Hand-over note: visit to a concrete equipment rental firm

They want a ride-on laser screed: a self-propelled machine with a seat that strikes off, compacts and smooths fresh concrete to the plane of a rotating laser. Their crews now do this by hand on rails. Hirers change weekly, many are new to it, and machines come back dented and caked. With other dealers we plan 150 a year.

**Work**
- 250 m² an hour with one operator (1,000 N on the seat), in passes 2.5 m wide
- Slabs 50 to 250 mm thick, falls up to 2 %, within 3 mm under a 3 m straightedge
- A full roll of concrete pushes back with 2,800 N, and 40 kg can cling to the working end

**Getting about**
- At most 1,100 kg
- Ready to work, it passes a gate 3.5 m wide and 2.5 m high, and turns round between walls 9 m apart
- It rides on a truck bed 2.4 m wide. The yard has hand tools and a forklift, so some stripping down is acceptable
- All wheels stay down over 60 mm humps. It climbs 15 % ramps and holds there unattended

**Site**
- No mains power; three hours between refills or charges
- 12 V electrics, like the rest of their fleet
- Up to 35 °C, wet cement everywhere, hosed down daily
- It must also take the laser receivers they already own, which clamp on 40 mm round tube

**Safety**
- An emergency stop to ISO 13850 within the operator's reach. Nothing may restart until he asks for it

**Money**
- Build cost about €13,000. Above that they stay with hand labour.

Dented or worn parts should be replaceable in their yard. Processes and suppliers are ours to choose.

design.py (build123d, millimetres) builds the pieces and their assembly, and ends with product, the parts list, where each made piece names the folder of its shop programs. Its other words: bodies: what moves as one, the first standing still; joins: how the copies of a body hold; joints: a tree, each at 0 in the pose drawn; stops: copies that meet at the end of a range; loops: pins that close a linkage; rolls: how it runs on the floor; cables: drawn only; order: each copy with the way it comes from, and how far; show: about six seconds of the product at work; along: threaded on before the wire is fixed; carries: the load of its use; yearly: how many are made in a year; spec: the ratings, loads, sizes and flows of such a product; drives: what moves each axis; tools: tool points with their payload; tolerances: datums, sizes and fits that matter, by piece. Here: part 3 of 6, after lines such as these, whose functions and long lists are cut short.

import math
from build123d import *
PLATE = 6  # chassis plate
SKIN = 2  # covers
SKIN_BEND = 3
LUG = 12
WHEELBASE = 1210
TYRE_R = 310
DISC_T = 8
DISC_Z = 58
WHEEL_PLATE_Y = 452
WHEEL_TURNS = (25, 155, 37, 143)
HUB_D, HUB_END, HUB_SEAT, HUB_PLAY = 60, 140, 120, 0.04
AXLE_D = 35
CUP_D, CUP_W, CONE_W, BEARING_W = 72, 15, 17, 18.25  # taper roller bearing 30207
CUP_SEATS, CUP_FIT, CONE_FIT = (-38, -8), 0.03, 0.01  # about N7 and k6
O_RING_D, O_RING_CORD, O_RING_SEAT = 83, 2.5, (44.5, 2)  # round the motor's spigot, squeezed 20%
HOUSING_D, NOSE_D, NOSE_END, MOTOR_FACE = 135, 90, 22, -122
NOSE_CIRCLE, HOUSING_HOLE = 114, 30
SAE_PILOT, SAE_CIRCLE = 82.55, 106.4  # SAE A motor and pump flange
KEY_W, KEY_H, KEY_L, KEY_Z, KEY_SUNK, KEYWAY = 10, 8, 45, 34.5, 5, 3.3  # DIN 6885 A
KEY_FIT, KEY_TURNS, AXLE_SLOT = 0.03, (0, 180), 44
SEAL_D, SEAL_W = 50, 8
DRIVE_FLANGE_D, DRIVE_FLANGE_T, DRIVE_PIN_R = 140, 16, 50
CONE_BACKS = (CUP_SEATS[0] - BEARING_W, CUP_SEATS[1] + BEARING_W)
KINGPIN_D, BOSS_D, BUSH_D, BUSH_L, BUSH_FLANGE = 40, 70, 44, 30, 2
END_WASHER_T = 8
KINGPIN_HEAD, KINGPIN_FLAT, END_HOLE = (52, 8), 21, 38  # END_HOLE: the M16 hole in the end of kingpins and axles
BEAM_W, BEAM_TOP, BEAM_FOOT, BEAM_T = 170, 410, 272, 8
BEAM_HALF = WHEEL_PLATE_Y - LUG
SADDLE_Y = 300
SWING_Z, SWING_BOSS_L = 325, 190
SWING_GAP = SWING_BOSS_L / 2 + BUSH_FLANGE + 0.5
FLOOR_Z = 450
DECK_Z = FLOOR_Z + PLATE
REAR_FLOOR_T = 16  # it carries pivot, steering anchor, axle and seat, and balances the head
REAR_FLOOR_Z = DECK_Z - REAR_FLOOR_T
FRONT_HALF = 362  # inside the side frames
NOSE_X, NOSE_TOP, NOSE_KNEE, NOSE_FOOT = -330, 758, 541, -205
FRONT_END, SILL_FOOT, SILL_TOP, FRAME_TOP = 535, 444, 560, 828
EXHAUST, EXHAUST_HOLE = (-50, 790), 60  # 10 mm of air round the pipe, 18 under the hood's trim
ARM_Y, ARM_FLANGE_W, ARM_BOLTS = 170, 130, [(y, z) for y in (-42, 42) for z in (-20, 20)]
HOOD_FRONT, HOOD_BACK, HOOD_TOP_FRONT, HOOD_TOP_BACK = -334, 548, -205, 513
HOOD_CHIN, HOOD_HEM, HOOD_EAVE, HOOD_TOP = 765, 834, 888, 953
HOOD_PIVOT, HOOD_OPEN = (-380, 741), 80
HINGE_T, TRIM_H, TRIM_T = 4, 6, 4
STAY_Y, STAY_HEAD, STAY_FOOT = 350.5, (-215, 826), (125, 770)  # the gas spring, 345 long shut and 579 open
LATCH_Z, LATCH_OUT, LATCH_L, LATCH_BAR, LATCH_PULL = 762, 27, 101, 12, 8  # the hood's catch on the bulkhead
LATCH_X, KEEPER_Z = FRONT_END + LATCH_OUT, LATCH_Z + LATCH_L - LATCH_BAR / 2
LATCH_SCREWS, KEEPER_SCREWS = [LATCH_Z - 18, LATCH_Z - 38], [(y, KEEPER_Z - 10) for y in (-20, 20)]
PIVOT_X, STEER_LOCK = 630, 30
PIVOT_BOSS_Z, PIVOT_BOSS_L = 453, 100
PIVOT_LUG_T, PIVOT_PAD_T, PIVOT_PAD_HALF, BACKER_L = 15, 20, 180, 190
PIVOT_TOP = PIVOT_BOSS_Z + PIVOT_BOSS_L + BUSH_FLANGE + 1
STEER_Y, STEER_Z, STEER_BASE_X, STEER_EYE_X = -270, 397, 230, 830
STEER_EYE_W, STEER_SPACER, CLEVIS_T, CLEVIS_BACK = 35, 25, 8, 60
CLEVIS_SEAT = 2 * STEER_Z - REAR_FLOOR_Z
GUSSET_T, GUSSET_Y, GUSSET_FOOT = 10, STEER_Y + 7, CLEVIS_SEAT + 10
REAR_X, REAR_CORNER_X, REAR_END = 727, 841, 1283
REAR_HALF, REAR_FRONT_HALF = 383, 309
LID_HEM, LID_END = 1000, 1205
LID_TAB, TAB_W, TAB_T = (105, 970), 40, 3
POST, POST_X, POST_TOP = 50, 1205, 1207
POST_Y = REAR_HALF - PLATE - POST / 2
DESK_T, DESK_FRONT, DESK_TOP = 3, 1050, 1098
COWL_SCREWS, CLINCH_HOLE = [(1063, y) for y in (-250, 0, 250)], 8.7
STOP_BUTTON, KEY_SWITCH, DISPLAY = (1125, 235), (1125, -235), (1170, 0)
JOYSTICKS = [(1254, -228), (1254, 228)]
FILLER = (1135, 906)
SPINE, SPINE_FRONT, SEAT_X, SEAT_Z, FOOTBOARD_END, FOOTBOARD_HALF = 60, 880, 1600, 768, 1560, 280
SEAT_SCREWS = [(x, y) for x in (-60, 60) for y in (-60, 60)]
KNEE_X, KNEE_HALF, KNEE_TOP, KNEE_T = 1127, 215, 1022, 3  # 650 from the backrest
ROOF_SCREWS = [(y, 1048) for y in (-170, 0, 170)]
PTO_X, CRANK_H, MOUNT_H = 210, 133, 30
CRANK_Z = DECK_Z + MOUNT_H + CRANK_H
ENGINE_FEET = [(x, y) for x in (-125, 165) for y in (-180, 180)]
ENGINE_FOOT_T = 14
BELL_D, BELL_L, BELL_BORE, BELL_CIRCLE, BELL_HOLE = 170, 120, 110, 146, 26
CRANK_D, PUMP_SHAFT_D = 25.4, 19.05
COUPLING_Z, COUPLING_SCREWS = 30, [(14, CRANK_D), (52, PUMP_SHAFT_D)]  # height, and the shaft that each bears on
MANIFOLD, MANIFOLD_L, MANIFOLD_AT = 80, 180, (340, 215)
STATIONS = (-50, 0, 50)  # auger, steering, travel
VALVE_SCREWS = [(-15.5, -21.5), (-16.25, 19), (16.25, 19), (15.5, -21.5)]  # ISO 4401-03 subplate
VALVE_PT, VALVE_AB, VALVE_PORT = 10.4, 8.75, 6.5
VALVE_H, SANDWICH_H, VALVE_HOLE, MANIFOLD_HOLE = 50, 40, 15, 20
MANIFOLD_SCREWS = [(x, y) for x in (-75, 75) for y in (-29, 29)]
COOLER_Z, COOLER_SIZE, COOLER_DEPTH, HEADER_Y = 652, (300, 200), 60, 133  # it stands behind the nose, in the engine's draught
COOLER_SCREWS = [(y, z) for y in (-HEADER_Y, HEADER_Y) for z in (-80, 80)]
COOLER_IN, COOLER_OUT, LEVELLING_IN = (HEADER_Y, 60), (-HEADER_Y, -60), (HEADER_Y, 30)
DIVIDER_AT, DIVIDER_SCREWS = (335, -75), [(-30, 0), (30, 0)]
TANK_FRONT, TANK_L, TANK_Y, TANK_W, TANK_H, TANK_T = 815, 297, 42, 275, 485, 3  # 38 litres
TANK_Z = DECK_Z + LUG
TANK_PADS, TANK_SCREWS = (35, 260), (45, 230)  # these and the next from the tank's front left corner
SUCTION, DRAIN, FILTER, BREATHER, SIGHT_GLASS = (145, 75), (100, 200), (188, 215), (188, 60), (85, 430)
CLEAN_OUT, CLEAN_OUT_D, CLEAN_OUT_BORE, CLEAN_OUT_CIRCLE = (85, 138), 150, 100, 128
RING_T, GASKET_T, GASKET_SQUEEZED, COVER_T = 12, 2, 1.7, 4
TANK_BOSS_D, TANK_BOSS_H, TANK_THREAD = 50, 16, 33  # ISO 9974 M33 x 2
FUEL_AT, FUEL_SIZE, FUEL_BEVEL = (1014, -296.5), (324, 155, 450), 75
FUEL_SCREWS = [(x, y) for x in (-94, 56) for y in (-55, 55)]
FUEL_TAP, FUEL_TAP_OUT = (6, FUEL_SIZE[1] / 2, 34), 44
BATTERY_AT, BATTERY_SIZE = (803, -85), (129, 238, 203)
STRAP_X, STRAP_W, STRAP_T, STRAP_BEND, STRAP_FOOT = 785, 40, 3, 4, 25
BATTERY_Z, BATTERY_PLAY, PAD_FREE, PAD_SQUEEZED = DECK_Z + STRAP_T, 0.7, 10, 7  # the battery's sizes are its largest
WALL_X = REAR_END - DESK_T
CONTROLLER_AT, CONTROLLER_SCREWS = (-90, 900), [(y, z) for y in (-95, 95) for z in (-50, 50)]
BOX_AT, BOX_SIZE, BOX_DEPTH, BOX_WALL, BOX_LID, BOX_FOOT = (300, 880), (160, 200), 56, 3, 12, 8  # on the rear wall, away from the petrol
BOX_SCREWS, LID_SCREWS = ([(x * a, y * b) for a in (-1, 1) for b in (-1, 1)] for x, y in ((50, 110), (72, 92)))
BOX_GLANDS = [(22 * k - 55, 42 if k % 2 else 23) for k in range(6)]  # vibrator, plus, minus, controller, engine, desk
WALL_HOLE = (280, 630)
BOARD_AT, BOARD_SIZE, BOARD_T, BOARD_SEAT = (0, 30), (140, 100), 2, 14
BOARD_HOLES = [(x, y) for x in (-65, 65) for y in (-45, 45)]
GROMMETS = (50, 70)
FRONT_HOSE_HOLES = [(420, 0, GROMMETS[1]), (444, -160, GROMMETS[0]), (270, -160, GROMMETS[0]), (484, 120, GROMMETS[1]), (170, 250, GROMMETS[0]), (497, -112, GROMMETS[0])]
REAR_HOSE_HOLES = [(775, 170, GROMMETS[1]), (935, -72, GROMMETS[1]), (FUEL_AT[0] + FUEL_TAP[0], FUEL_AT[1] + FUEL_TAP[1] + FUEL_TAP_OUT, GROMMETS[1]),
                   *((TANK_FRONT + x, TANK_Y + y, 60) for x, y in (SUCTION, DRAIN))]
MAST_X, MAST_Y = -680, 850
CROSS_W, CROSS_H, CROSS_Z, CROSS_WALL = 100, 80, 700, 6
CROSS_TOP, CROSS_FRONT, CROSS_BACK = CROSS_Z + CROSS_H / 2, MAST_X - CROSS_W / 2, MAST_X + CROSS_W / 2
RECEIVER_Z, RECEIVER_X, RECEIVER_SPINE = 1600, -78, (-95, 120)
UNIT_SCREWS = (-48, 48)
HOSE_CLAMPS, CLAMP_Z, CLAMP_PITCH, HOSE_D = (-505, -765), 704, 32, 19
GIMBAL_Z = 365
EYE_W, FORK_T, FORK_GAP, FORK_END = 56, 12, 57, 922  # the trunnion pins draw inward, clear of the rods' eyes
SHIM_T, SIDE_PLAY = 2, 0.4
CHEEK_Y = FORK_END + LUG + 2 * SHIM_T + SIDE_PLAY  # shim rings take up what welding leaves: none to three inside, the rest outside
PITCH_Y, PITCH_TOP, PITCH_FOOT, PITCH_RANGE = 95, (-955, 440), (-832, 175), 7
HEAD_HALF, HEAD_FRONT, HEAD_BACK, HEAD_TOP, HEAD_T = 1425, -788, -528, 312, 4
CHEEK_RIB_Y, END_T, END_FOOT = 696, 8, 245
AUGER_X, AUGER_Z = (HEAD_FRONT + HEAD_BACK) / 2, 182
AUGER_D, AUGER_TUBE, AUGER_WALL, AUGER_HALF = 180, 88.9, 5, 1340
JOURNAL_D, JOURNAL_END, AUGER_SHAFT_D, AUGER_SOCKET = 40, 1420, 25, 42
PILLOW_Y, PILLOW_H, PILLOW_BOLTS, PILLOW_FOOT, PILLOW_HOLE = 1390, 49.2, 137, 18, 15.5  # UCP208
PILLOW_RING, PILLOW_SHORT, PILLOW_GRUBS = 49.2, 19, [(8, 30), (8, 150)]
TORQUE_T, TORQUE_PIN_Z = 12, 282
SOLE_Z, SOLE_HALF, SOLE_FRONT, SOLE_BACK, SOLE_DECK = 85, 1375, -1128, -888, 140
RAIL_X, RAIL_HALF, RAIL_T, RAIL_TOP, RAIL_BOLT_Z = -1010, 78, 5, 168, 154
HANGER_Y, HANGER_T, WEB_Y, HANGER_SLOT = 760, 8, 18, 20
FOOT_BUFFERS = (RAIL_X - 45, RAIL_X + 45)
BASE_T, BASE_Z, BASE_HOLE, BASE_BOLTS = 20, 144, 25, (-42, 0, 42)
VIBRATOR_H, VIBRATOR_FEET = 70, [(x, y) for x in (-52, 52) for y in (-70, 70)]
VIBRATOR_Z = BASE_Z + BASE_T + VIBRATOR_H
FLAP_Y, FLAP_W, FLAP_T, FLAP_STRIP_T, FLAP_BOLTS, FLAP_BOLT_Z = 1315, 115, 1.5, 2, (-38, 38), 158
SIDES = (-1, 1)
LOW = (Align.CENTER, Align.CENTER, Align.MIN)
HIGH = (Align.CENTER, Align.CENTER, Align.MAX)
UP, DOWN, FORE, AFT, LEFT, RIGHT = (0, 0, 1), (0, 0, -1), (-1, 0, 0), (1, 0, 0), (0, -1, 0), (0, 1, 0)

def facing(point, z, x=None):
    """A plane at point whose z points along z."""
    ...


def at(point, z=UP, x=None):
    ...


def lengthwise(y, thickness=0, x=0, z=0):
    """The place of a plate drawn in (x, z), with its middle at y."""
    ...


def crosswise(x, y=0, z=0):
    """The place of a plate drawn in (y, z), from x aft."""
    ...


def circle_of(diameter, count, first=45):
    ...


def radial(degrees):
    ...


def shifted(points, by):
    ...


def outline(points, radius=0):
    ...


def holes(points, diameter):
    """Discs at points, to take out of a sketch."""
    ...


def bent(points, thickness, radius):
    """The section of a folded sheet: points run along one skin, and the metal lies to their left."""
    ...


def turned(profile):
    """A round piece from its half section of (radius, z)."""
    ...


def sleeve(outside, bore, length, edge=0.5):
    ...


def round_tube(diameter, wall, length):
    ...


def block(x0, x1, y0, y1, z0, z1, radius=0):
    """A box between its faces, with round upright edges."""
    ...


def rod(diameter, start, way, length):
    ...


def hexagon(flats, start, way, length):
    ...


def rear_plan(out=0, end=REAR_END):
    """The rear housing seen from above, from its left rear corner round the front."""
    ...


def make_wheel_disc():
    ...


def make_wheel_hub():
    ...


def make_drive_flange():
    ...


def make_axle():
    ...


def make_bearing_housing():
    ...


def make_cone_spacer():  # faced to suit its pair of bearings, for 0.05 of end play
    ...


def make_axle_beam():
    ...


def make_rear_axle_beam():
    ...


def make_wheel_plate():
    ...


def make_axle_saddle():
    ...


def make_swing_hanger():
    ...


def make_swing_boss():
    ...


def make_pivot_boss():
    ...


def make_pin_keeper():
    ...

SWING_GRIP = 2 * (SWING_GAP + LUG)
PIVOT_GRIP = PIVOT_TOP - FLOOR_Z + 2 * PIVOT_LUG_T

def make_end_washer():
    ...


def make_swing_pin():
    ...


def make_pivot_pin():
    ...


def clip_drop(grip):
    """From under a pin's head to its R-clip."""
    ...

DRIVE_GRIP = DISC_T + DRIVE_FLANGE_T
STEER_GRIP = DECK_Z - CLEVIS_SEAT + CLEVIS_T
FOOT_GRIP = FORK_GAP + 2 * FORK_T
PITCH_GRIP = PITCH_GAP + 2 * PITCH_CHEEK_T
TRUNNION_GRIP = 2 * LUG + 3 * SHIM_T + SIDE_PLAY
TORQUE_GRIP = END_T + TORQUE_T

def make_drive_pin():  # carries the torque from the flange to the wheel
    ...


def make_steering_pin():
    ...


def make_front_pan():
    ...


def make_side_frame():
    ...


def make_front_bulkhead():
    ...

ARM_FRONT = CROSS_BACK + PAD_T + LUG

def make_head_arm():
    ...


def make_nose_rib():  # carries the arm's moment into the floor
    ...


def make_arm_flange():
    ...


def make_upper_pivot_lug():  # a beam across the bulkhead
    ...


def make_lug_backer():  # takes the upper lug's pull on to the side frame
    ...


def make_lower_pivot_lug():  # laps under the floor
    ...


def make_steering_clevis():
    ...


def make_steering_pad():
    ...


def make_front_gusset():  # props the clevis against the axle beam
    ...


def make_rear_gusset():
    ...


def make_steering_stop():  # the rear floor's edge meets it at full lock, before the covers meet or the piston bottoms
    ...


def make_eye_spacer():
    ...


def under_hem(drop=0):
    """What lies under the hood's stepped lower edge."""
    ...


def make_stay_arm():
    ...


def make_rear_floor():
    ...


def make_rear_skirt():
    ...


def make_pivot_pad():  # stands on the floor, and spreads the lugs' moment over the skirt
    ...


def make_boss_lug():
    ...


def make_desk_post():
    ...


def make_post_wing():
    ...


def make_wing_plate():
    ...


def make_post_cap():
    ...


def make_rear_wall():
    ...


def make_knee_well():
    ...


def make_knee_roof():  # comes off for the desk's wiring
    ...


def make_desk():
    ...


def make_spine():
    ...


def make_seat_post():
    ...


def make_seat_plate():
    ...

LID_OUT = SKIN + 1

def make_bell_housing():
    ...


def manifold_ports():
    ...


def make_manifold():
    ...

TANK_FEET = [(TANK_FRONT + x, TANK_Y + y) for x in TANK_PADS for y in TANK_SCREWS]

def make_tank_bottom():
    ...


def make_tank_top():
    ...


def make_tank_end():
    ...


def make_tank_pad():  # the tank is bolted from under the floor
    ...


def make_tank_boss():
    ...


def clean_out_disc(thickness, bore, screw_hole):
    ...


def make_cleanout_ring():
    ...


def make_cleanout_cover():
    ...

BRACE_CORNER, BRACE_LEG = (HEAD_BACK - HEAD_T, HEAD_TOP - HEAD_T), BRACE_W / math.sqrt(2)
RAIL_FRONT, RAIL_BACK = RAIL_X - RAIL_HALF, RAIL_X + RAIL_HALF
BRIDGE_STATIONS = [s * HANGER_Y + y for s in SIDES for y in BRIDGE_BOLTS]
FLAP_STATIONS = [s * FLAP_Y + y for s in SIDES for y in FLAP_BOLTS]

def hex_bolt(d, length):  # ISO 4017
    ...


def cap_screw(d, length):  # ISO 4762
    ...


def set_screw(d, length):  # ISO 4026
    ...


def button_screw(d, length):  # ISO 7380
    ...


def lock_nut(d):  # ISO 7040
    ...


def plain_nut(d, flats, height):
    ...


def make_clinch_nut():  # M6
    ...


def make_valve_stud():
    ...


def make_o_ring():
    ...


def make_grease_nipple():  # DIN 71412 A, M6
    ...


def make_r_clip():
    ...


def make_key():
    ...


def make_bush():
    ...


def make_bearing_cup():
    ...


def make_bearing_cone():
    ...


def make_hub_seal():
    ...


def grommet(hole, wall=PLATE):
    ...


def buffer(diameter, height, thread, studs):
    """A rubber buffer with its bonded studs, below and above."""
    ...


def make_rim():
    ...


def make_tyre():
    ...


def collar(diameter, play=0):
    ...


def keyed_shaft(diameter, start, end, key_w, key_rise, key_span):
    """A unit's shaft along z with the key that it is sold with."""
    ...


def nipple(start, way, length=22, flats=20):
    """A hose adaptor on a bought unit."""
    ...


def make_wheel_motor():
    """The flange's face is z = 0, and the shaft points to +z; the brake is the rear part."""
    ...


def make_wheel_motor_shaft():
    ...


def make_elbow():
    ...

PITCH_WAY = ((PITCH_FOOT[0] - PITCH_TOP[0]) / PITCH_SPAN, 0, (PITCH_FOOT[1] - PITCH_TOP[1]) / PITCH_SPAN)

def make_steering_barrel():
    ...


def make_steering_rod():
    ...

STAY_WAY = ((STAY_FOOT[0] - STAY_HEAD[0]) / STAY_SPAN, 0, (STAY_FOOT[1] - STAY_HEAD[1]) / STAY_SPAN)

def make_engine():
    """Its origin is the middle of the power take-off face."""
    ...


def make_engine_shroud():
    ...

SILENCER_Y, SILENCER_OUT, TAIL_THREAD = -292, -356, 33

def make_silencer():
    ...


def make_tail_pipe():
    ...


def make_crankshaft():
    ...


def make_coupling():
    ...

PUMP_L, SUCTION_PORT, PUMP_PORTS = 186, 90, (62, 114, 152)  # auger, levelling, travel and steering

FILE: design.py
def make_pump():
    with BuildPart() as pump:
        with BuildSketch(Plane.YZ):
            Circle(48)
            SlotOverall(SAE_CIRCLE + 28, 36)
        extrude(amount=13)
        for start, end, half in ((13, 30, 40), (30, 93, 42), (93, 97, 40), (97, 131, 42), (131, 135, 40), (135, 170, 42), (170, PUMP_L, 40)):
            with BuildSketch(Plane.YZ.offset(start)):
                RectangleRounded(2 * half, 2 * half + 26, 10)
            extrude(amount=end - start)
        add([rod(SAE_PILOT, (0, 0, 0), FORE, 6), rod(40, (SUCTION_PORT, 0, -50), DOWN, 40)] + [nipple((x, 0, 55), UP) for x in PUMP_PORTS])
        add([rod(11, (0, y, z), AFT, 13) for y, z in circle_of(SAE_CIRCLE, 2, 0)] + [rod(PUMP_SHAFT_D + 0.1, (-6, 0, 0), AFT, 146), at((0, 0, 0), FORE) * collar(PUMP_SHAFT_D, 0.05)], mode=Mode.SUBTRACT)
    return pump.part


def make_pump_shaft():
    return keyed_shaft(PUMP_SHAFT_D, -139.9, 46, 4.76, 1.4, (18, 43))


def valve_ways(screws, ports):
    """The screw holes and the four ports of ISO 4401-03, to those heights."""
    return [rod(5.5, (x, y, 0), UP, screws) for x, y in VALVE_SCREWS] + [rod(VALVE_PORT, (x, y, 0), UP, ports) for s in SIDES for x, y in ((s * VALVE_PT, 0), (0, s * VALVE_AB))]


def sandwich(*cartridges):
    """A plate valve that lies between the manifold and a direction valve."""
    with BuildPart() as plate:
        add([block(-23, 23, -45, 45, 0, SANDWICH_H, 3), *cartridges])
        add(valve_ways(SANDWICH_H, SANDWICH_H), mode=Mode.SUBTRACT)
    return plate.part


SANDWICH_PLUG = (-40, -75, SANDWICH_H / 2)


def sandwich_coil():
    x, y, z = SANDWICH_PLUG
    return rod(36, (0, -45, z), LEFT, 60), block(x, 0, y - 13, y + 13, z - 13, z + 13, 3)


def make_bypass_valve():
    return sandwich(*sandwich_coil())


def make_inlet_valve():
    return sandwich(*sandwich_coil(), nipple((0, 45, SANDWICH_H / 2), RIGHT))


def make_crossover_valve():
    return sandwich(*(hexagon(24, (0, s * 45, SANDWICH_H / 2), (0, s, 0), 45) for s in SIDES))


def make_compensator():
    return sandwich(hexagon(24, (0, 45, SANDWICH_H / 2), RIGHT, 12))


def make_valve():
    with BuildPart() as valve:
        add([block(-23, 23, -36, 34, 0, VALVE_H, 3), rod(44, (0, -98, 25), RIGHT, 194)] + [block(-15, 15, y - 15, y + 15, 40, 82, 3) for y in (-66, 64)])
        add(valve_ways(VALVE_H, 25) + [rod(10, (0, -30, 25), RIGHT, 60), rod(VALVE_PORT, (-14, 0, 22), AFT, 28)], mode=Mode.SUBTRACT)
    return valve.part


FOOT_T = 6
COOLER_DUCT = 134


def make_cooler():
    """Its face is z = 0; the duct leads to the engine's fan."""
    (w, h), fan = COOLER_SIZE, CRANK_Z - COOLER_Z
    with BuildPart() as cooler:
        Box(w, h, COOLER_DEPTH, align=LOW)
        with BuildSketch():
            with GridLocations(0, 14, 1, 13):
                Rectangle(w - 76, 6)
        extrude(amount=10, mode=Mode.SUBTRACT)
        for wall, mode in ((0, Mode.ADD), (2, Mode.SUBTRACT)):
            with BuildSketch(Plane.XY.offset(COOLER_DEPTH)):
                RectangleRounded(w - 72 - 2 * wall, h - 8 - 2 * wall, 40 - wall)
            with BuildSketch(Plane.XY.offset(COOLER_DUCT)):
                with Locations((0, fan)):
                    RectangleRounded(w - 72 - 2 * wall, w - 72 - 2 * wall, 105 - wall)
            loft(ruled=True, mode=mode)
        add([nipple((*port, COOLER_DEPTH), UP) for port in (COOLER_IN, COOLER_OUT)])
        add([rod(6, (x, y, 0), UP, 14) for x, y in COOLER_SCREWS] + [rod(20.96, (*LEVELLING_IN, 0), UP, 16)], mode=Mode.SUBTRACT)  # G 1/2
    return cooler.part


DIVIDER_H, DIVIDER_COIL = 59, (0, -90, -30)
DIVIDER_PORTS = [((s * 45, y, -40), (s, 0, 0)) for s in SIDES for y in (-25, 25)] + [((x, 45, -40), RIGHT) for x in (-20, 20)]
BRAKE_PORTS = [((s * 45, y, -15), (s, 0, 0)) for s in SIDES for y in (-25, 25)]


def make_divider():
    with BuildPart() as divider:
        add([block(-45, 45, -45, 45, -DIVIDER_H, 0, 4), rod(36, DIVIDER_COIL, RIGHT, 45)] + [nipple(*port) for port in DIVIDER_PORTS] + [nipple(*port, flats=14) for port in BRAKE_PORTS])
        add([rod(6.6, (x, y, 0), DOWN, DIVIDER_H) for x, y in DIVIDER_SCREWS], mode=Mode.SUBTRACT)
    return divider.part


def on_foot(solids, hole=6.6):
    """A unit on a foot with two screw holes."""
    with BuildPart() as unit:
        add([block(-22, 22, UNIT_SCREWS[0] - 12, UNIT_SCREWS[1] + 12, 0, FOOT_T, 5), *solids])
        add([rod(hole, (0, y, 0), UP, FOOT_T) for y in UNIT_SCREWS], mode=Mode.SUBTRACT)
    return unit.part


LIFT_PORT_X, LIFT_PORT_Z = -30, (66, 90)


def make_lift_valve():
    return on_foot([block(-55, -5, -32, 32, 0, 104, 4)] + [nipple((LIFT_PORT_X, s * 32, z), (0, s, 0)) for s in SIDES for z in LIFT_PORT_Z])


LIFT_COILS = (50, 82)  # lower, raise


def make_lift_coil():
    with BuildPart() as coil:
        add([block(-5, 62, -26, 26, -15, 15, 8), rod(22, (62, 0, 0), AFT, 14)])
    return coil.part


FEED_PORT_Z = (24, 48)
FEED_PORTS = [((LIFT_PORT_X, s * 34, z), (0, s, 0)) for s in SIDES for z in FEED_PORT_Z]
CENTRE_PORTS = [((50, y, z), AFT) for z in (16, 46) for y in (-17, 17)] + [((-50, y, 46), FORE) for y in (-17, 17)]


def make_centre_block():
    return on_foot([block(-50, 50, -34, 34, 0, 62, 4), rod(36, (-10, 0, 62), UP, 30)] + [nipple(*port) for port in CENTRE_PORTS + FEED_PORTS])


def make_pitch_valve():
    return on_foot([block(-45, 48, -34, 34, 0, 60, 6)] + [nipple(*port) for port in FEED_PORTS] + [nipple((-45, y, 22), FORE) for y in (-15, 15)]
                   + [rod(24, (48, s * 15, 42), AFT, 14) for s in SIDES])


def make_junction_box():
    return on_foot([block(-20, 48, -34, 34, 0, 60, 10)])


def make_tilt_sensor():
    return on_foot([block(-28, 28, -32, 32, 0, 34, 6)], 4.5)


CLAMP_SEAT, CLAMP_BOSS, CLAMP_DEPTH = 5, 12, 42
CLAMP_AXIS = (CLAMP_SEAT + CLAMP_DEPTH) / 2


def make_clamp_plate():
    with BuildPart() as plate:
        add([block(-15, 15, -28, 28, 0, CLAMP_SEAT), rod(14, (0, 0, 0), UP, CLAMP_BOSS)])
        add(rod(8, (0, 0, 0), UP, CLAMP_BOSS), mode=Mode.SUBTRACT)
    return plate.part


def make_hose_clamp():
    with BuildPart() as clamp:
        add(block(-15, 15, -33, 33, CLAMP_SEAT, CLAMP_DEPTH))
        add([rod(HOSE_D, (-15, s * CLAMP_PITCH / 2, CLAMP_AXIS), AFT, 30) for s in SIDES] + [rod(9, (0, 0, 0), UP, CLAMP_DEPTH), rod(14.2, (0, 0, 0), UP, CLAMP_BOSS + 1)], mode=Mode.SUBTRACT)
    return clamp.part


def make_clamp_cover():
    with BuildPart() as cover:
        add(block(-15, 15, -33, 33, CLAMP_DEPTH, CLAMP_DEPTH + 5, 3))
        add(rod(9, (0, 0, CLAMP_DEPTH), UP, 5), mode=Mode.SUBTRACT)
    return cover.part


def make_pillow_block():
    """The foot's underside is z = 0, and the shaft lies along y."""
    with BuildPart() as housing:
        add(block(-92, 92, -27, 27, 0, PILLOW_FOOT, 16))
        with BuildSketch(Plane.XZ):
            with Locations((0, PILLOW_H)):
                Circle(48.8)
            add(outline([(-51, 9), (51, 9), (48.8, PILLOW_H), (-48.8, PILLOW_H)]))
        extrude(amount=17.5, both=True)
        add(rod(7, (0, 0, PILLOW_H), (1, 0, 0.3), 58))  # grease nipple
        add(rod(51.9, (0, -30, PILLOW_H), RIGHT, 60), mode=Mode.SUBTRACT)
        with BuildSketch():
            with Locations([(s * PILLOW_BOLTS / 2, 0) for s in SIDES]):
                SlotOverall(21, 17)
        extrude(amount=PILLOW_FOOT, mode=Mode.SUBTRACT)
    return housing.part


def make_pillow_ring():
    with BuildPart() as ring:
        add(sleeve(51.8, JOURNAL_D, PILLOW_RING))
        add([rod(8, (0, 0, z), radial(turn), 30) for z, turn in PILLOW_GRUBS], mode=Mode.SUBTRACT)
    return ring.part


VIBRATOR_HALF, VIBRATOR_FOOT = 54, 26


def make_vibrator():
    """Its origin lies on the shaft's axis, which is x."""
    with BuildPart() as case:
        add([rod(104, (-VIBRATOR_HALF, 0, 0), AFT, 2 * VIBRATOR_HALF), block(-44, 44, -38, 38, 30, 92, 6), block(-44, 44, -46, 46, -VIBRATOR_H, -20), rod(20, (20, -38, 66), LEFT, 22)])
        add([rod(116, (x, 0, 0), AFT, 12) for x in (-VIBRATOR_HALF, VIBRATOR_HALF - 12)] + [Rot(turn, 0, 0) * block(-44, 44, 48, 56, -2.5, 2.5) for turn in (-12, 8, 28, 152, 172, 192)])
        add([block(-70, 70, s * 66 - 20, s * 66 + 20, -VIBRATOR_H, VIBRATOR_FOOT - VIBRATOR_H, 5) for s in SIDES])
        add([rod(11, (x, y, -VIBRATOR_H), UP, VIBRATOR_FOOT) for x, y in VIBRATOR_FEET] + [rod(17.1, (-60, 0, 0), AFT, 120), rod(52, (-36, 0, 0), AFT, 72)], mode=Mode.SUBTRACT)
    return case.part


def make_vibrator_cover():
    with BuildPart() as cover:
        add(turned([(50.5, 0), (52, 0), (52, 42), (49, 50), (42, 55), (0, 55), (0, 53.5), (41.5, 53.5), (47.8, 49), (50.5, 41.5)]))
        with BuildSketch(Plane.XY.offset(4)):
            with PolarLocations(52.5, 12, 15):
                Rectangle(3, 6)
        extrude(amount=36)
    return cover.part


def make_vibrator_rotor():
    with BuildPart() as rotor:  # two weights of 5.7 kg mm each: 2,000 N at 4,000 rpm
        add([rod(17, (-90, 0, 0), AFT, 180), rod(51, (-35.9, 0, 0), AFT, 71.8)])
        for x in (-84, 67):
            add([rod(80, (x, 0, 0), AFT, 17).intersect(block(x, x + 17, -40, 40, -40, 0))[0], rod(28, (x, 0, 0), AFT, 17)])
    return rotor.part


def make_flap():  # soft: it trails on the slab and wipes out the ridge that the plate's end leaves
    with BuildPart() as flap:
        with BuildSketch(Plane.XZ):
            add(bent([(-115, SOLE_Z - 22), (-85, 108), (-45, 138), (0, 143), (0, RAIL_TOP + 2)], FLAP_T, 2))
        extrude(amount=FLAP_W / 2, both=True)
        add([rod(9, (0, y, FLAP_BOLT_Z), FORE, FLAP_T) for y in FLAP_BOLTS], mode=Mode.SUBTRACT)
    return flap.part


def make_fuel_tank():
    length, width, height = FUEL_SIZE
    with BuildPart() as tank:
        with BuildSketch(Plane.YZ):
            add(outline([(-width / 2, 0), (width / 2, 0), (width / 2, height), (FUEL_BEVEL - width / 2, height), (-width / 2, height - FUEL_BEVEL)], 12))
        extrude(amount=length / 2, both=True)
        add(block(-length / 2 + 5, length / 2 - 5, -width / 2 + 5, width / 2 - 5, 8, height - FUEL_BEVEL - 20, 12), mode=Mode.SUBTRACT)
        add([rod(30, (x, y, 6), UP, 16) for x, y in FUEL_SCREWS] + [rod(26, FUEL_TAP, LEFT, 14)])  # moulded-in inserts
        add([rod(8, (x, y, 0), UP, 18) for x, y in FUEL_SCREWS] + [rod(14, FUEL_TAP, LEFT, 14), rod(56, NECK_ROOT - Vector(*FUEL_AT, DECK_Z), -NECK_WAY, 22)], mode=Mode.SUBTRACT)
    return tank.part


def make_fuel_valve():
    """Its thread points to -z and its outlet to -y."""
    with BuildPart() as valve:
        add([rod(14, (0, 0, 0), DOWN, 12), hexagon(19, (0, 0, 0), UP, 8), rod(14, (0, 0, 0), UP, FUEL_TAP_OUT), block(-11, 11, -11, 11, FUEL_TAP_OUT - 14, FUEL_TAP_OUT + 11, 3),
             rod(8, (0, 0, FUEL_TAP_OUT), LEFT, 24), rod(24, (0, 0, FUEL_TAP_OUT + 11), UP, 30)])
    return valve.part


NECK_WAY, NECK_D, NECK_L, COLLAR_T = Vector(0, -1, 1).normalized(), 60, 115, 4
NECK_ROOT = Vector(FILLER[0], FUEL_AT[1] - FUEL_SIZE[1] / 2 + 32, DECK_Z + FUEL_SIZE[2] - FUEL_BEVEL + 32)


def make_filler_neck():
    """Its origin is where it leaves the tank."""
    r = NECK_D / 2
    return turned([(24, -18), (28, -18), (28, 0), (r, 0), (r, NECK_L), (36, NECK_L), (36, NECK_L + 26), (20, NECK_L + 26), (20, NECK_L + 34), (0, NECK_L + 34), (0, NECK_L - 3), (24, NECK_L - 3)])


def make_filler_collar():
    with BuildPart() as ring:
        with BuildSketch(facing((FILLER[0], -REAR_HALF - SKIN, FILLER[1]), LEFT)):
            Ellipse(48, 60)
        extrude(amount=COLLAR_T)
        add(rod(NECK_D + 0.4, NECK_ROOT, NECK_WAY, NECK_L), mode=Mode.SUBTRACT)
    return ring.part


def tank_fitting(profile, bore):
    return turned([(bore, -14), (TANK_THREAD / 2, -14), (TANK_THREAD / 2, 0), *profile])


def make_suction_stub():
    with BuildPart() as stub:
        add([tank_fitting([(22, 0), (22, 10), (15, 10), (15, 26), (12.5, 26)], 12.5), turned([(12.5, -14), (14.5, -14), (14.5, -110), (0, -110), (0, -108), (12.5, -108)])])  # the strainer
    return stub.part


def make_drain_plug():
    with BuildPart() as plug:
        add(tank_fitting([(20, 0), (20, 5), (0, 5)], 0))
        add(hexagon(17, (0, 0, 5), DOWN, 11), mode=Mode.SUBTRACT)
    return plug.part


def make_sight_glass():
    return tank_fitting([(21, 0), (21, 9), (15, 9), (10, 13), (0, 14)], 0)


def make_cleanout_gasket():
    return clean_out_disc(GASKET_T, CLEAN_OUT_BORE, 7)


def make_breather():
    return tank_fitting([(21, 0), (21, 18), (34, 20), (34, 48), (28, 54), (0, 54), (0, 40), (10, 40)], 10)


def make_return_filter():
    with BuildPart() as head:
        add([tank_fitting([(22, 0), (22, 8), (42, 10), (42, 50), (38, 50), (38, 114), (32, 122), (0, 122), (0, 40), (10, 40)], 10), nipple((-36, 0, 30), FORE, 28)])
        with Locations((0, 0, -314)):
            add(round_tube(25, 2.5, 300))  # returns the oil under its level
    return head.part


TERMINALS = [(38, s * 88, BATTERY_SIZE[2]) for s in SIDES]


def make_battery():
    width, length, height = BATTERY_SIZE
    with BuildPart() as battery:
        Box(width, length, height, align=LOW)
        fillet(battery.edges(), 4)
        add([rod(17, post, UP, 20) for post in TERMINALS])
    return battery.part


def make_battery_pad():
    with BuildPart() as pad:
        Box(STRAP_W, BATTERY_SIZE[1] - 18, PAD_FREE, align=HIGH)
    return pad.part


CLAMP_TAIL, CLAMP_TOP, FUSE_TOP = 30, 18, 42


def battery_clamp(top):
    """It grips a post; the board's lead leaves the top of its tail."""
    with BuildPart() as clamp:
        add([rod(30, (0, 0, 2), UP, CLAMP_TOP - 2), block(0, CLAMP_TAIL + 11, -11, 11, 2, CLAMP_TOP), block(CLAMP_TAIL - 11, CLAMP_TAIL + 11, -11, 11, 2, top)])
        add(rod(17, (0, 0, 0), UP, 20), mode=Mode.SUBTRACT)
    return clamp.part


def make_controller():
    with BuildPart() as controller:
        add([block(-107, 107, -62, 62, 0, FOOT_T, 8), block(-82, 82, -62, 62, 0, 48, 8), block(-60, 60, 62, 84, 12, 42)])
        add([rod(7, (x, y, 0), UP, FOOT_T) for x, y in CONTROLLER_SCREWS], mode=Mode.SUBTRACT)
    return controller.part


def box_shell(height, floor):
    """A half of the fuse box, open at its top, with a post in each corner."""
    with BuildPart() as shell:
        with BuildSketch():
            RectangleRounded(*BOX_SIZE, 8)
        extrude(amount=height)
        with BuildSketch(Plane.XY.offset(floor)):
            RectangleRounded(BOX_SIZE[0] - 2 * BOX_WALL, BOX_SIZE[1] - 2 * BOX_WALL, 5)
            add(holes(LID_SCREWS, 13), mode=Mode.SUBTRACT)
        extrude(amount=height, mode=Mode.SUBTRACT)
    return shell.part


def make_fuse_box():
    low, bosses = -BOX_SIZE[1] / 2, shifted(BOARD_HOLES, BOARD_AT)
    with BuildPart() as box:
        add([box_shell(BOX_DEPTH, BOX_WALL), block(-68, 68, low, low + BOX_FOOT, 0, BOX_DEPTH - 2)] + [rod(7, (x, y, 0), UP, BOARD_SEAT) for x, y in bosses])
        add([block(x - 11, x + 11, y - 14, y + 14, 0, FOOT_T - 1, 4) for x, y in BOX_SCREWS])
        add([rod(6.6, (x, y, 0), UP, FOOT_T) for x, y in BOX_SCREWS] + [rod(16, (x, low, z), RIGHT, BOX_FOOT) for x, z in BOX_GLANDS]
            + [rod(3, (x, y, BOARD_SEAT), DOWN, 9) for x, y in bosses] + [rod(4, (x, y, BOX_DEPTH), DOWN, 12) for x, y in LID_SCREWS], mode=Mode.SUBTRACT)
    return box.part


def make_box_lid():  # its gasket is foamed in
    with BuildPart() as lid:
        add(box_shell(BOX_LID, BOX_WALL))
        add([rod(4.5, (x, y, 0), UP, BOX_LID) for x, y in LID_SCREWS], mode=Mode.SUBTRACT)
    return lid.part


def make_latch_bracket():
    """Its foot's underside is z = 0, and its pin lies along x."""
    with BuildPart() as bracket:
        add([block(-11, 11, -48, 10, 0, 3, 4), rod(5, (-9, 0, LATCH_OUT), AFT, 18)] + [block(x, x + 2.5, -8, 8, 0, LATCH_OUT + 7) for x in (-9, 6.5)])
        add([rod(6.6, (0, z - LATCH_Z, 0), UP, 3) for z in LATCH_SCREWS], mode=Mode.SUBTRACT)
    return bracket.part


def make_latch_barrel():  # the spring inside it draws the handle down
    with BuildPart() as barrel:
        add([rod(16, (-6, 0, LATCH_OUT), AFT, 12), rod(12, (0, 0, LATCH_OUT), RIGHT, 80)])
        add([rod(5.1, (-6, 0, LATCH_OUT), AFT, 12), rod(9.1, (0, 20, LATCH_OUT), RIGHT, 8 + LATCH_PULL), rod(6.1, (0, 20, LATCH_OUT), RIGHT, 60)], mode=Mode.SUBTRACT)
    return barrel.part


def make_latch_handle():
    with BuildPart() as handle:
        add([rod(9, (0, 22, LATCH_OUT), RIGHT, 6), rod(6, (0, 22, LATCH_OUT), RIGHT, LATCH_L - 22), rod(LATCH_BAR, (-28, LATCH_L, LATCH_OUT), AFT, 56)])
    return handle.part


def make_latch_keeper():
    """The handle's bar lies on its two prongs, at y = 0, behind their lips."""
    lip = LATCH_X - HOOD_BACK - SKIN + LATCH_BAR / 2
    with BuildPart() as keeper:
        add(block(-27, 27, -20, 0, 0, 2))
        for x in (-12, 7):
            add([block(x, x + 5, -12, 0, 0, lip + 4), block(x, x + 5, 0, 4, lip, lip + 4)])
        add([rod(4.5, (y, z - KEEPER_Z, 0), UP, 2) for y, z in KEEPER_SCREWS], mode=Mode.SUBTRACT)
    return keeper.part


def panel_device(neck, depth, top):
    """A device whose threaded neck goes through the desk; top is its half section above it."""
    return turned([(0, -depth), (neck / 2 - 1.5, -depth), (neck / 2 - 1.5, -14), (neck / 2, -14), (neck / 2, 0), *top])


def make_stop_button():
    return panel_device(22, 47, [(15, 0), (15, 11), (10, 11), (10, 20), (20, 22), (20, 33), (14, 39), (0, 39)])


def make_key_switch():
    with BuildPart() as switch:
        add([panel_device(22, 47, [(15, 0), (15, 8), (10, 11), (0, 11)]), block(-11, 11, -1.5, 1.5, 11, 34)])
    return switch.part


def make_joystick():
    return panel_device(22, 50, [(22, 0), (21, 10), (15, 18), (16, 24), (11, 32), (8, 38), (10, 50), (7, 57), (0, 58)])


def make_toggle():
    return panel_device(12, 30, [(9, 0), (9, 4), (5, 4), (5, 10), (2, 11), (3, 26), (0, 27)])


def make_display():
    with BuildPart() as display:
        add([panel_device(52, 40, [(30, 0), (30, 5), (0, 5)]), block(-48, 48, -100, 100, 0, 12, 10)])
        add(block(-34, 14, -80, 80, 10, 12, 3), mode=Mode.SUBTRACT)
    return display.part


SEAT_R, SEAT_H, BACK_Z, BACK_H, BACK_RODS = 190, 47, 167, 98, [(178, s * 38) for s in SIDES]


def make_seat():
    with BuildPart() as seat:
        Cylinder(SEAT_R, SEAT_H, align=LOW)
        fillet(seat.edges().filter_by(GeomType.CIRCLE), 18)
        add([rod(8, (x, y, 0), UP, 20) for x, y in SEAT_SCREWS] + [rod(10, (x, y, 10), UP, SEAT_H) for x, y in BACK_RODS], mode=Mode.SUBTRACT)
    return seat.part


def make_back_rod():
    with BuildPart() as stay:
        Cylinder(5, BACK_Z + 30, align=LOW)
    return stay.part


def make_backrest():
    with BuildPart() as back:
        with BuildSketch(Plane.XZ.rotated((0, 0, -85))):
            with Locations((212, BACK_H / 2)):
                RectangleRounded(76, BACK_H, 30)
        revolve(axis=Axis.Z, revolution_arc=170)
        add([rod(10, (x, y, 0), UP, 40) for x, y in BACK_RODS], mode=Mode.SUBTRACT)
    return back.part


def make_hood_trim():
    front, back = HOOD_PIVOT[0] + 162, HOOD_BACK + SKIN + TRIM_T
    with BuildPart() as trim:
        with BuildSketch():
            add(under_hem())
            add(under_hem(TRIM_H), mode=Mode.SUBTRACT)
            add(outline([(front, 700), (back, 700), (back, HOOD_TOP), (front, HOOD_TOP)]), mode=Mode.INTERSECT)
            with Locations((back, HOOD_HEM)):
                Rectangle(TRIM_T, HOOD_EAVE - HOOD_HEM - 4, align=(Align.MAX, Align.MIN))
            fillet(vertices().group_by(Axis.X)[-1].sort_by(Axis.Y)[0], 10)
        extrude(amount=TRIM_T)
    return trim.part


def make_nose_trim():
    with BuildPart() as trim:
        Box(TRIM_T, 2 * FRONT_HALF - 10, TRIM_H, align=HIGH)
    return trim.part

def make_lid_trim():
    with BuildPart() as trim:
        with BuildSketch():
            add(bent(rear_plan(LID_OUT, LID_END), TRIM_T, SKIN_BEND))
        extrude(amount=-TRIM_H)
        add(block(REAR_X - SKIN - TAB_T, REAR_X, LID_TAB[0] - TAB_W / 2, LID_TAB[0] + TAB_W / 2, -TRIM_H, 0), mode=Mode.SUBTRACT)
    return trim.part


# ======== Places ========

WHEELS = [at((x, s * WHEEL_PLATE_Y, TYRE_R), (0, s, 0)) for x in (0, WHEELBASE) for s in SIDES]  # front left, front right, rear left, rear right
SPUN = [place * Rot(0, 0, turn) for place, turn in zip(WHEELS, WHEEL_TURNS)]
MOTORS = [place * Pos(0, 0, MOTOR_FACE) * Rot(0, 0, 180 * (k > 1)) for k, place in enumerate(WHEELS)]
BEARINGS = [place * seat for place in SPUN for seat in (at((0, 0, CUP_SEATS[0]), DOWN), at((0, 0, CUP_SEATS[1])))]
MASTS = [Pos(MAST_X, s * MAST_Y) for s in SIDES]
RECEIVERS = [place * Pos(0, 0, RECEIVER_Z) for place in MASTS]
STEER_PINS = [Pos(x, STEER_Y, DECK_Z) for x in (STEER_BASE_X, STEER_EYE_X)]
DRIVE_PINS = [place * Pos(0, DRIVE_PIN_R, DISC_Z + DISC_T) for place in SPUN]
FOOT_PINS = [at((MAST_X + FOOT_GRIP / 2, s * MAST_Y, GIMBAL_Z), AFT, way) for s, way in zip(SIDES, (RIGHT, DOWN))]
TRUNNION_PINS = [at((MAST_X, s * FORK_END, GIMBAL_Z), (0, -s, 0), FORE) for s in SIDES]
PITCH_PINS = [at((x, PITCH_Y - PITCH_GRIP / 2, z), LEFT, DOWN) for x, z in (PITCH_TOP, PITCH_FOOT)]
TORQUE_PIN = at((AUGER_X, END_T - HEAD_HALF, TORQUE_PIN_Z), RIGHT, FORE)
CLIPS = [pin * Pos(0, 0, -clip_drop(grip)) for pins, grip in ((DRIVE_PINS, DRIVE_GRIP), (STEER_PINS, STEER_GRIP), (FOOT_PINS, FOOT_GRIP), (TRUNNION_PINS, TRUNNION_GRIP),
                                                               (PITCH_PINS, PITCH_GRIP), ([TORQUE_PIN], TORQUE_GRIP)) for pin in pins]
KINGPINS = [at((PIVOT_X, 0, PIVOT_TOP + PIVOT_LUG_T), UP, RIGHT), at((WHEELBASE + SWING_GRIP / 2, 0, SWING_Z), AFT)]
BOSSES = [(Pos(PIVOT_X, 0, PIVOT_BOSS_Z), PIVOT_BOSS_L), (crosswise(WHEELBASE - SWING_BOSS_L / 2, 0, SWING_Z), SWING_BOSS_L)]
NIPPLES = [place * at((0, -BOSS_D / 2, length / 2), LEFT) for place, length in BOSSES]
PIN_ENDS = [place * Pos(0, 0, HUB_SEAT) for place in SPUN] + [pin * at((0, 0, -grip - 0.3), DOWN) for pin, grip in zip(KINGPINS, (PIVOT_GRIP, SWING_GRIP))]
STEERING = Pos(STEER_BASE_X, STEER_Y, STEER_Z)
PITCHING = at((PITCH_TOP[0], PITCH_Y, PITCH_TOP[1]), LEFT, PITCH_WAY)
STAY = at((STAY_HEAD[0], STAY_Y, STAY_HEAD[1]), LEFT, STAY_WAY)
ENGINE, CRANK = Pos(PTO_X, 0, CRANK_Z), crosswise(PTO_X, 0, CRANK_Z)
PUMP = Pos(PTO_X + BELL_L, 0, CRANK_Z)
VALVE_BANK, COOLER, DIVIDER = Pos(*MANIFOLD_AT, DECK_Z), crosswise(NOSE_X + PLATE, 0, COOLER_Z), Pos(*DIVIDER_AT, FLOOR_Z)
SANDWICHES = [VALVE_BANK * Pos(x, 0, MANIFOLD) for x in STATIONS]
STACKS = (2 * SANDWICH_H, SANDWICH_H, SANDWICH_H)
VALVES = [place * Pos(0, 0, stack) for place, stack in zip(SANDWICHES, STACKS)]
ELBOWS = [VALVE_BANK * at(mouth, tuple(-Vector(way)), UP if way[0] else DOWN) for mouth, way in manifold_ports()]
TANK = Pos(TANK_FRONT, TANK_Y, TANK_Z)
TANK_BOSSES = [TANK * place for place in (at((*SUCTION, 0), DOWN), at((*DRAIN, 0), DOWN), Pos(*FILTER, TANK_H), Pos(*BREATHER, TANK_H), at((SIGHT_GLASS[0], TANK_W, SIGHT_GLASS[1]), RIGHT))]
FITTINGS, HATCH = [place * Pos(0, 0, TANK_BOSS_H) for place in TANK_BOSSES], TANK * Pos(*CLEAN_OUT, TANK_H)
FUEL = Pos(*FUEL_AT, DECK_Z)
FUEL_VALVE = FUEL * at(FUEL_TAP, RIGHT, FORE)
CONTROLLER, BOX = at((KNEE_X - KNEE_T, *CONTROLLER_AT), FORE), crosswise(WALL_X + PLATE, *BOX_AT)
BOARD = BOX * Pos(*BOARD_AT, BOARD_SEAT)
LATCH, KEEPER = crosswise(FRONT_END, 0, LATCH_Z), crosswise(HOOD_BACK + SKIN, 0, KEEPER_Z)
BRACE = at((BRACE_CORNER[0] - BRACE_LEG / 2, 0, BRACE_CORNER[1] - BRACE_LEG / 2), (-1, 0, -1), (-1, 0, 1))
SHIM_RINGS = [at((MAST_X, s * y, GIMBAL_Z), (0, s, 0)) for s in SIDES for y in (CHEEK_Y - SIDE_PLAY / 2 - 2 * SHIM_T, CHEEK_Y - SIDE_PLAY / 2 - SHIM_T, CHEEK_Y + LUG)]
SEAT = Pos(SEAT_X, 0, SEAT_Z)
CLAMPS = [at((CROSS_FRONT, y, CLAMP_Z), FORE) for y in HOSE_CLAMPS]
CENTRE = Pos(MAST_X, 0, CROSS_TOP)
AUGER = at((AUGER_X, 0, AUGER_Z), LEFT)
AUGER_ENDS = [at((AUGER_X, s * AUGER_HALF, AUGER_Z), (0, s, 0)) for s in SIDES]
AUGER_MOTOR = at((AUGER_X, -HEAD_HALF - TORQUE_T, AUGER_Z), RIGHT, FORE)
PILLOWS = [at((AUGER_X, s * PILLOW_Y, AUGER_Z + PILLOW_H), DOWN, FORE) for s in SIDES]
PILLOW_RINGS = [end * Pos(0, 0, PILLOW_Y + PILLOW_SHORT - PILLOW_RING - AUGER_HALF) * Rot(0, 0, turn) for end, turn in zip(AUGER_ENDS, (180, 0))]
GRUBS = [ring * Pos(0, 0, z) * Rot(0, 0, turn) * at((JOURNAL_D / 2 - 0.01 + 8, 0, 0), AFT) for ring in PILLOW_RINGS for z, turn in PILLOW_GRUBS]
VIBRATOR = Pos(RAIL_X, 0, VIBRATOR_Z)
FOOT_STUDS = [(x, s * HANGER_Y) for s in SIDES for x in FOOT_BUFFERS]
RAIL_BOLTS = [(s, y) for y in BRIDGE_STATIONS for s in SIDES]
RAIL_SEATS = [at((RAIL_X + s * (RAIL_HALF - RAIL_T), y, RAIL_BOLT_Z), (-s, 0, 0)) for s, y in RAIL_BOLTS]
FLAP_SEATS = [crosswise(RAIL_FRONT + RAIL_T, y, FLAP_BOLT_Z) for y in FLAP_STATIONS]
BASE_SEATS = [at((RAIL_X + s * RAIL_HALF, y, RAIL_BOLT_Z), (s, 0, 0)) for s in SIDES for y in BASE_BOLTS]
BATTERY_POSTS = [Pos(*BATTERY_AT, BATTERY_Z) * Pos(*post) for post in TERMINALS]  # plus, minus
POSTS = [(POST_X, s * POST_Y) for s in SIDES]
NECKS = [STOP_BUTTON, KEY_SWITCH, *JOYSTICKS]


def many(piece, places):
    return [place * piece for place in places]


if __name__ == "__main__":
    assembly = Compound(children=[
        make_front_pan(),  # Front pan-1
        *many(make_side_frame(), [lengthwise(s * (FRONT_HALF + PLATE / 2), PLATE) for s in SIDES]),  # Side frame
        make_front_bulkhead(),  # Front bulkhead-1
        *many(make_head_arm(), [lengthwise(s * ARM_Y, LUG) for s in SIDES]),  # Head arm
        *many(make_nose_rib(), [lengthwise(s * ARM_Y, LUG) for s in SIDES]),  # Nose rib
        *many(make_arm_flange(), [crosswise(ARM_FRONT - LUG, s * ARM_Y, CROSS_Z) for s in SIDES]),  # Arm flange
        Pos(PIVOT_X, 0, PIVOT_TOP) * make_upper_pivot_lug(),  # Upper pivot lug-1
        *many(make_lug_backer(), [Pos(FRONT_END - PLATE, s * (FRONT_HALF - BACKER_L / 2), PIVOT_TOP) for s in SIDES]),  # Lug backer
        Pos(PIVOT_X, 0, FLOOR_Z - PIVOT_LUG_T) * make_lower_pivot_lug(),  # Lower pivot lug-1
        *many(make_steering_clevis(), [at((x, STEER_Y, CLEVIS_SEAT), UP, way) for x, way in ((STEER_BASE_X, FORE), (STEER_EYE_X, AFT))]),  # Steering clevis
        Pos(STEER_BASE_X, STEER_Y, REAR_FLOOR_Z) * make_steering_pad(),  # Steering pad-1
        lengthwise(GUSSET_Y, GUSSET_T) * make_front_gusset(),  # Front gusset-1
        lengthwise(GUSSET_Y, GUSSET_T) * make_rear_gusset(),  # Rear gusset-1
        lengthwise(FRONT_HALF - PLATE / 2, PLATE, *STAY_FOOT) * make_stay_arm(),  # Stay arm-1
        *many(make_steering_stop(), [at((0, 0, FLOOR_Z), DOWN), Pos(0, 0, FLOOR_Z - GUSSET_T)]),  # Steering stop
        *many(make_pin_keeper(), [pin * Pos(0, KINGPIN_FLAT + 0.5) for pin in KINGPINS]),  # Pin keeper
        *many(make_axle_saddle(), [crosswise(-120, s * SADDLE_Y, (FLOOR_Z + BEAM_TOP) / 2) for s in SIDES]),  # Axle saddle
        lengthwise(0) * make_axle_beam(),  # Axle beam-1
        at((WHEELBASE, 0, 0), RIGHT, FORE) * make_rear_axle_beam(),  # Rear axle beam-1
        *many(make_wheel_plate(), [lengthwise(s * (BEAM_HALF + LUG / 2), LUG, x, TYRE_R) for x in (0, WHEELBASE) for s in SIDES]),  # Wheel plate

        Pos(0, 0, REAR_FLOOR_Z) * make_rear_floor(),  # Rear floor-1
        Pos(0, 0, DECK_Z) * make_rear_skirt(),  # Rear skirt-1
        crosswise(REAR_X - PIVOT_PAD_T, 0, DECK_Z) * make_pivot_pad(),  # Pivot pad-1
        *many(make_boss_lug(), [Pos(PIVOT_X, 0, PIVOT_BOSS_Z + z) for z in (12, PIVOT_BOSS_L - 12 - PIVOT_LUG_T)]),  # Boss lug
        BOSSES[0][0] * make_pivot_boss(),  # Pivot boss-1
        BOSSES[1][0] * make_swing_boss(),  # Swing boss-1
        *many(make_swing_hanger(), [crosswise(WHEELBASE + x, 0, SWING_Z) for x in (-SWING_GAP - LUG, SWING_GAP)]),  # Swing hanger
        *many(make_desk_post(), [at((*p, DECK_Z), UP, way) for p, way in zip(POSTS, (AFT, FORE))]),  # Desk post
        *many(make_post_cap(), [Pos(*p, POST_TOP) for p in POSTS] + [Pos(x + POST, y, DESK_TOP - DESK_T) for x, y in POSTS]),  # Post cap
        *many(make_post_wing(), [lengthwise(s * (REAR_HALF - PLATE / 2), PLATE) for s in SIDES]),  # Post wing
        *many(make_wing_plate(), [lengthwise(s * (REAR_HALF + SKIN / 2), SKIN) for s in SIDES]),  # Wing plate
        crosswise(WALL_X) * make_rear_wall(),  # Rear wall-1
        make_knee_well(),  # Knee well-1
        make_knee_roof(),  # Knee roof-1
        *many(button_screw(6, 10), [crosswise(WALL_X + PLATE + KNEE_T, *p) for p in ROOF_SCREWS]),  # Roof screw
        make_desk(),  # Desk-1
        *many(make_clinch_nut(), [at((*p, DESK_TOP - DESK_T), DOWN) for p in COWL_SCREWS] + [crosswise(REAR_X, *LID_TAB)]),  # Cowl nut
        crosswise(SPINE_FRONT, 0, DECK_Z + SPINE / 2) * make_spine(),  # Spine-1
        Pos(SEAT_X, 0, DECK_Z + SPINE) * make_seat_post(),  # Seat post-1
        Pos(SEAT_X, 0, SEAT_Z - PLATE) * make_seat_plate(),  # Seat plate-1

        *many(make_bush(), [place * end for place, length in BOSSES for end in (at((0, 0, 0), DOWN), Pos(0, 0, length))]),  # Bush
        *many(make_grease_nipple(), NIPPLES),  # Grease nipple
        KINGPINS[0] * make_pivot_pin(),  # Pivot pin-1
        KINGPINS[1] * make_swing_pin(),  # Swing pin-1
        *many(make_end_washer(), PIN_ENDS),  # End washer
        *many(hex_bolt(16, 35), [place * Pos(0, 0, END_WASHER_T) for place in PIN_ENDS]),  # End bolt with thread lock
        STEERING * make_steering_barrel(),  # Steering barrel-1
        STEERING * make_steering_rod(),  # Steering rod-1
        *many(make_steering_pin(), STEER_PINS),  # Steering pin
        *many(make_eye_spacer(), [Pos(x, STEER_Y, z) for x in (STEER_BASE_X, STEER_EYE_X) for z in (CLEVIS_SEAT, REAR_FLOOR_Z - STEER_SPACER)]),  # Eye spacer
        *many(make_r_clip(), CLIPS),  # R-clip
        *many(grommet(GROMMETS[0]), [Pos(x, y, FLOOR_Z) for x, y, d in FRONT_HOSE_HOLES if d == GROMMETS[0]]),  # Small grommet
        *many(grommet(GROMMETS[1]), [Pos(x, y, FLOOR_Z) for x, y, d in FRONT_HOSE_HOLES if d == GROMMETS[1]] + [crosswise(WALL_X, *WALL_HOLE)]),  # Large grommet
        *many(grommet(GROMMETS[1], REAR_FLOOR_T), [Pos(x, y, REAR_FLOOR_Z) for x, y, d in REAR_HOSE_HOLES if d == GROMMETS[1]]),  # Floor grommet

        *many(make_bearing_housing(), WHEELS),  # Bearing housing
        *many(hex_bolt(10, 30), [place * Pos(*p) for place in WHEELS for p in circle_of(NOSE_CIRCLE, 4)]),  # Housing bolt
        *many(make_bearing_cup(), BEARINGS),  # Bearing cup
        *many(make_bearing_cone(), BEARINGS),  # Bearing cone
        *many(make_cone_spacer(), [place * Pos(0, 0, CONE_BACKS[0] + CONE_W) for place in SPUN]),  # Cone spacer
        *many(make_hub_seal(), [place * Pos(0, 0, NOSE_END - SEAL_W) for place in WHEELS]),  # Hub seal
        *many(make_axle(), SPUN),  # Axle
        *many(make_key(), [place * Rot(0, 0, turn) * at((AXLE_D / 2 - KEY_SUNK, 0, KEY_Z), AFT, UP) for place in SPUN for turn in KEY_TURNS]),  # Key
        *many(make_drive_flange(), [place * Pos(0, 0, CONE_BACKS[1]) for place in SPUN]),  # Drive flange
        *many(make_o_ring(), [place * Pos(0, 0, O_RING_SEAT[1] / 2) for place in MOTORS]),  # Motor O-ring
        *many(make_wheel_motor(), MOTORS),  # Wheel motor
        *many(make_wheel_motor_shaft(), [place * Pos(0, 0, MOTOR_FACE) for place in SPUN]),  # Wheel motor shaft
        *many(cap_screw(12, 35), [place * at((*p, -14), DOWN) for place in MOTORS for p in circle_of(SAE_CIRCLE, 4)]),  # Motor screw
        *many(make_wheel_hub(), [place * Pos(0, 0, DISC_Z) for place in SPUN]),  # Wheel hub
        *many(make_wheel_disc(), [place * Pos(0, 0, DISC_Z) for place in SPUN]),  # Wheel disc
        *many(make_rim(), [place * Pos(0, 0, DISC_Z + DISC_T / 2) for place in SPUN]),  # Rim
        *many(make_tyre(), [place * Pos(0, 0, DISC_Z + DISC_T / 2) for place in SPUN]),  # Tyre
        *many(make_drive_pin(), DRIVE_PINS),  # Drive pin

        *many(buffer(50, MOUNT_H, 10, (28, 28)), [Pos(*p, DECK_Z) for p in ENGINE_FEET]),  # Engine mount
        ENGINE * make_engine(),  # Engine-1
        ENGINE * make_engine_shroud(),  # Engine shroud-1
        ENGINE * make_silencer(),  # Silencer-1
        CRANK * make_crankshaft(),  # Crankshaft-1
        *many(lock_nut(10), [at((*p, z), way) for z, way in ((DECK_Z + MOUNT_H + ENGINE_FOOT_T, UP), (FLOOR_Z, DOWN)) for p in ENGINE_FEET]),  # Engine nut
        at((EXHAUST[0], SILENCER_OUT, EXHAUST[1]), LEFT) * make_tail_pipe(),  # Tail pipe-1
        CRANK * Pos(0, 0, COUPLING_Z) * make_coupling(),  # Coupling-1
        *many(set_screw(6, 16), [CRANK * at((0, d / 2 - 0.01 + 16, COUPLING_Z + z), RIGHT) for z, d in COUPLING_SCREWS]),  # Coupling screw
        CRANK * make_bell_housing(),  # Bell housing-1
        *many(cap_screw(10, 140), [CRANK * Pos(*p, BELL_L) for p in circle_of(BELL_CIRCLE, 4)]),  # Bell screw
        PUMP * make_pump(),  # Pump-1
        CRANK * at((0, 0, BELL_L), DOWN) * make_pump_shaft(),  # Pump shaft-1
        *many(cap_screw(10, 30), [CRANK * Pos(*p, BELL_L + 13) for p in circle_of(SAE_CIRCLE, 2, 0)]),  # Pump screw
        VALVE_BANK * make_manifold(),  # Manifold-1
        *many(hex_bolt(8, 20), [VALVE_BANK * at((*p, -PLATE), DOWN) for p in MANIFOLD_SCREWS]),  # Manifold bolt
        SANDWICHES[0] * make_bypass_valve(),  # Bypass valve-1
        SANDWICHES[0] * Pos(0, 0, SANDWICH_H) * make_inlet_valve(),  # Auger inlet valve-1
        SANDWICHES[1] * make_crossover_valve(),  # Crossover relief valve-1
        SANDWICHES[2] * make_compensator(),  # Pressure compensator-1
        *many(make_valve(), VALVES),  # Solenoid valve
        *many(make_valve_stud(), [VALVES[0] * Pos(*p, VALVE_H + 10) for p in VALVE_SCREWS]),  # Valve stud
        *many(plain_nut(5, 8, 4.7), [VALVES[0] * Pos(*p, VALVE_H) for p in VALVE_SCREWS]),  # Valve nut
        *many(cap_screw(5, 100), [place * Pos(*p, VALVE_H) for place in VALVES[1:] for p in VALVE_SCREWS]),  # Valve screw
        *many(make_elbow(), ELBOWS),  # Elbow
        COOLER * make_cooler(),  # Oil cooler-1
        *many(hex_bolt(6, 16), [COOLER * at((*p, -PLATE), DOWN) for p in COOLER_SCREWS]),  # Cooler bolt
        DIVIDER * make_divider(),  # Flow divider-1
        *many(cap_screw(6, 65), [DIVIDER * at((*p, -DIVIDER_H), DOWN) for p in DIVIDER_SCREWS]),  # Divider screw

        TANK * make_tank_bottom(),  # Tank bottom-1
        TANK * make_tank_top(),  # Tank top-1
        *many(make_tank_end(), [TANK * crosswise(x, TANK_W / 2, TANK_H / 2) for x in (-TANK_T, TANK_L)]),  # Tank end
        *many(make_tank_pad(), [Pos(TANK_FRONT + x, TANK_Y, DECK_Z) for x in TANK_PADS]),  # Tank pad
        *many(make_tank_boss(), TANK_BOSSES),  # Tank boss
        FITTINGS[0] * make_suction_stub(),  # Suction stub-1
        FITTINGS[1] * make_drain_plug(),  # Drain plug-1
        FITTINGS[2] * make_return_filter(),  # Return filter-1
        FITTINGS[3] * make_breather(),  # Breather cap-1
        FITTINGS[4] * make_sight_glass(),  # Sight glass-1
        HATCH * make_cleanout_ring(),  # Cleanout ring-1
        HATCH * Pos(0, 0, RING_T - (GASKET_T - GASKET_SQUEEZED) / 2) * make_cleanout_gasket(),  # Cleanout gasket-1
        HATCH * Pos(0, 0, RING_T + GASKET_SQUEEZED) * make_cleanout_cover(),  # Cleanout cover-1
        *many(hex_bolt(6, 16), [HATCH * Pos(*p, RING_T + GASKET_SQUEEZED + COVER_T) for p in circle_of(CLEAN_OUT_CIRCLE, 6, 0)]),  # Cleanout bolt
        *many(hex_bolt(8, 25), [at((*p, REAR_FLOOR_Z), DOWN) for p in TANK_FEET]),  # Tank bolt
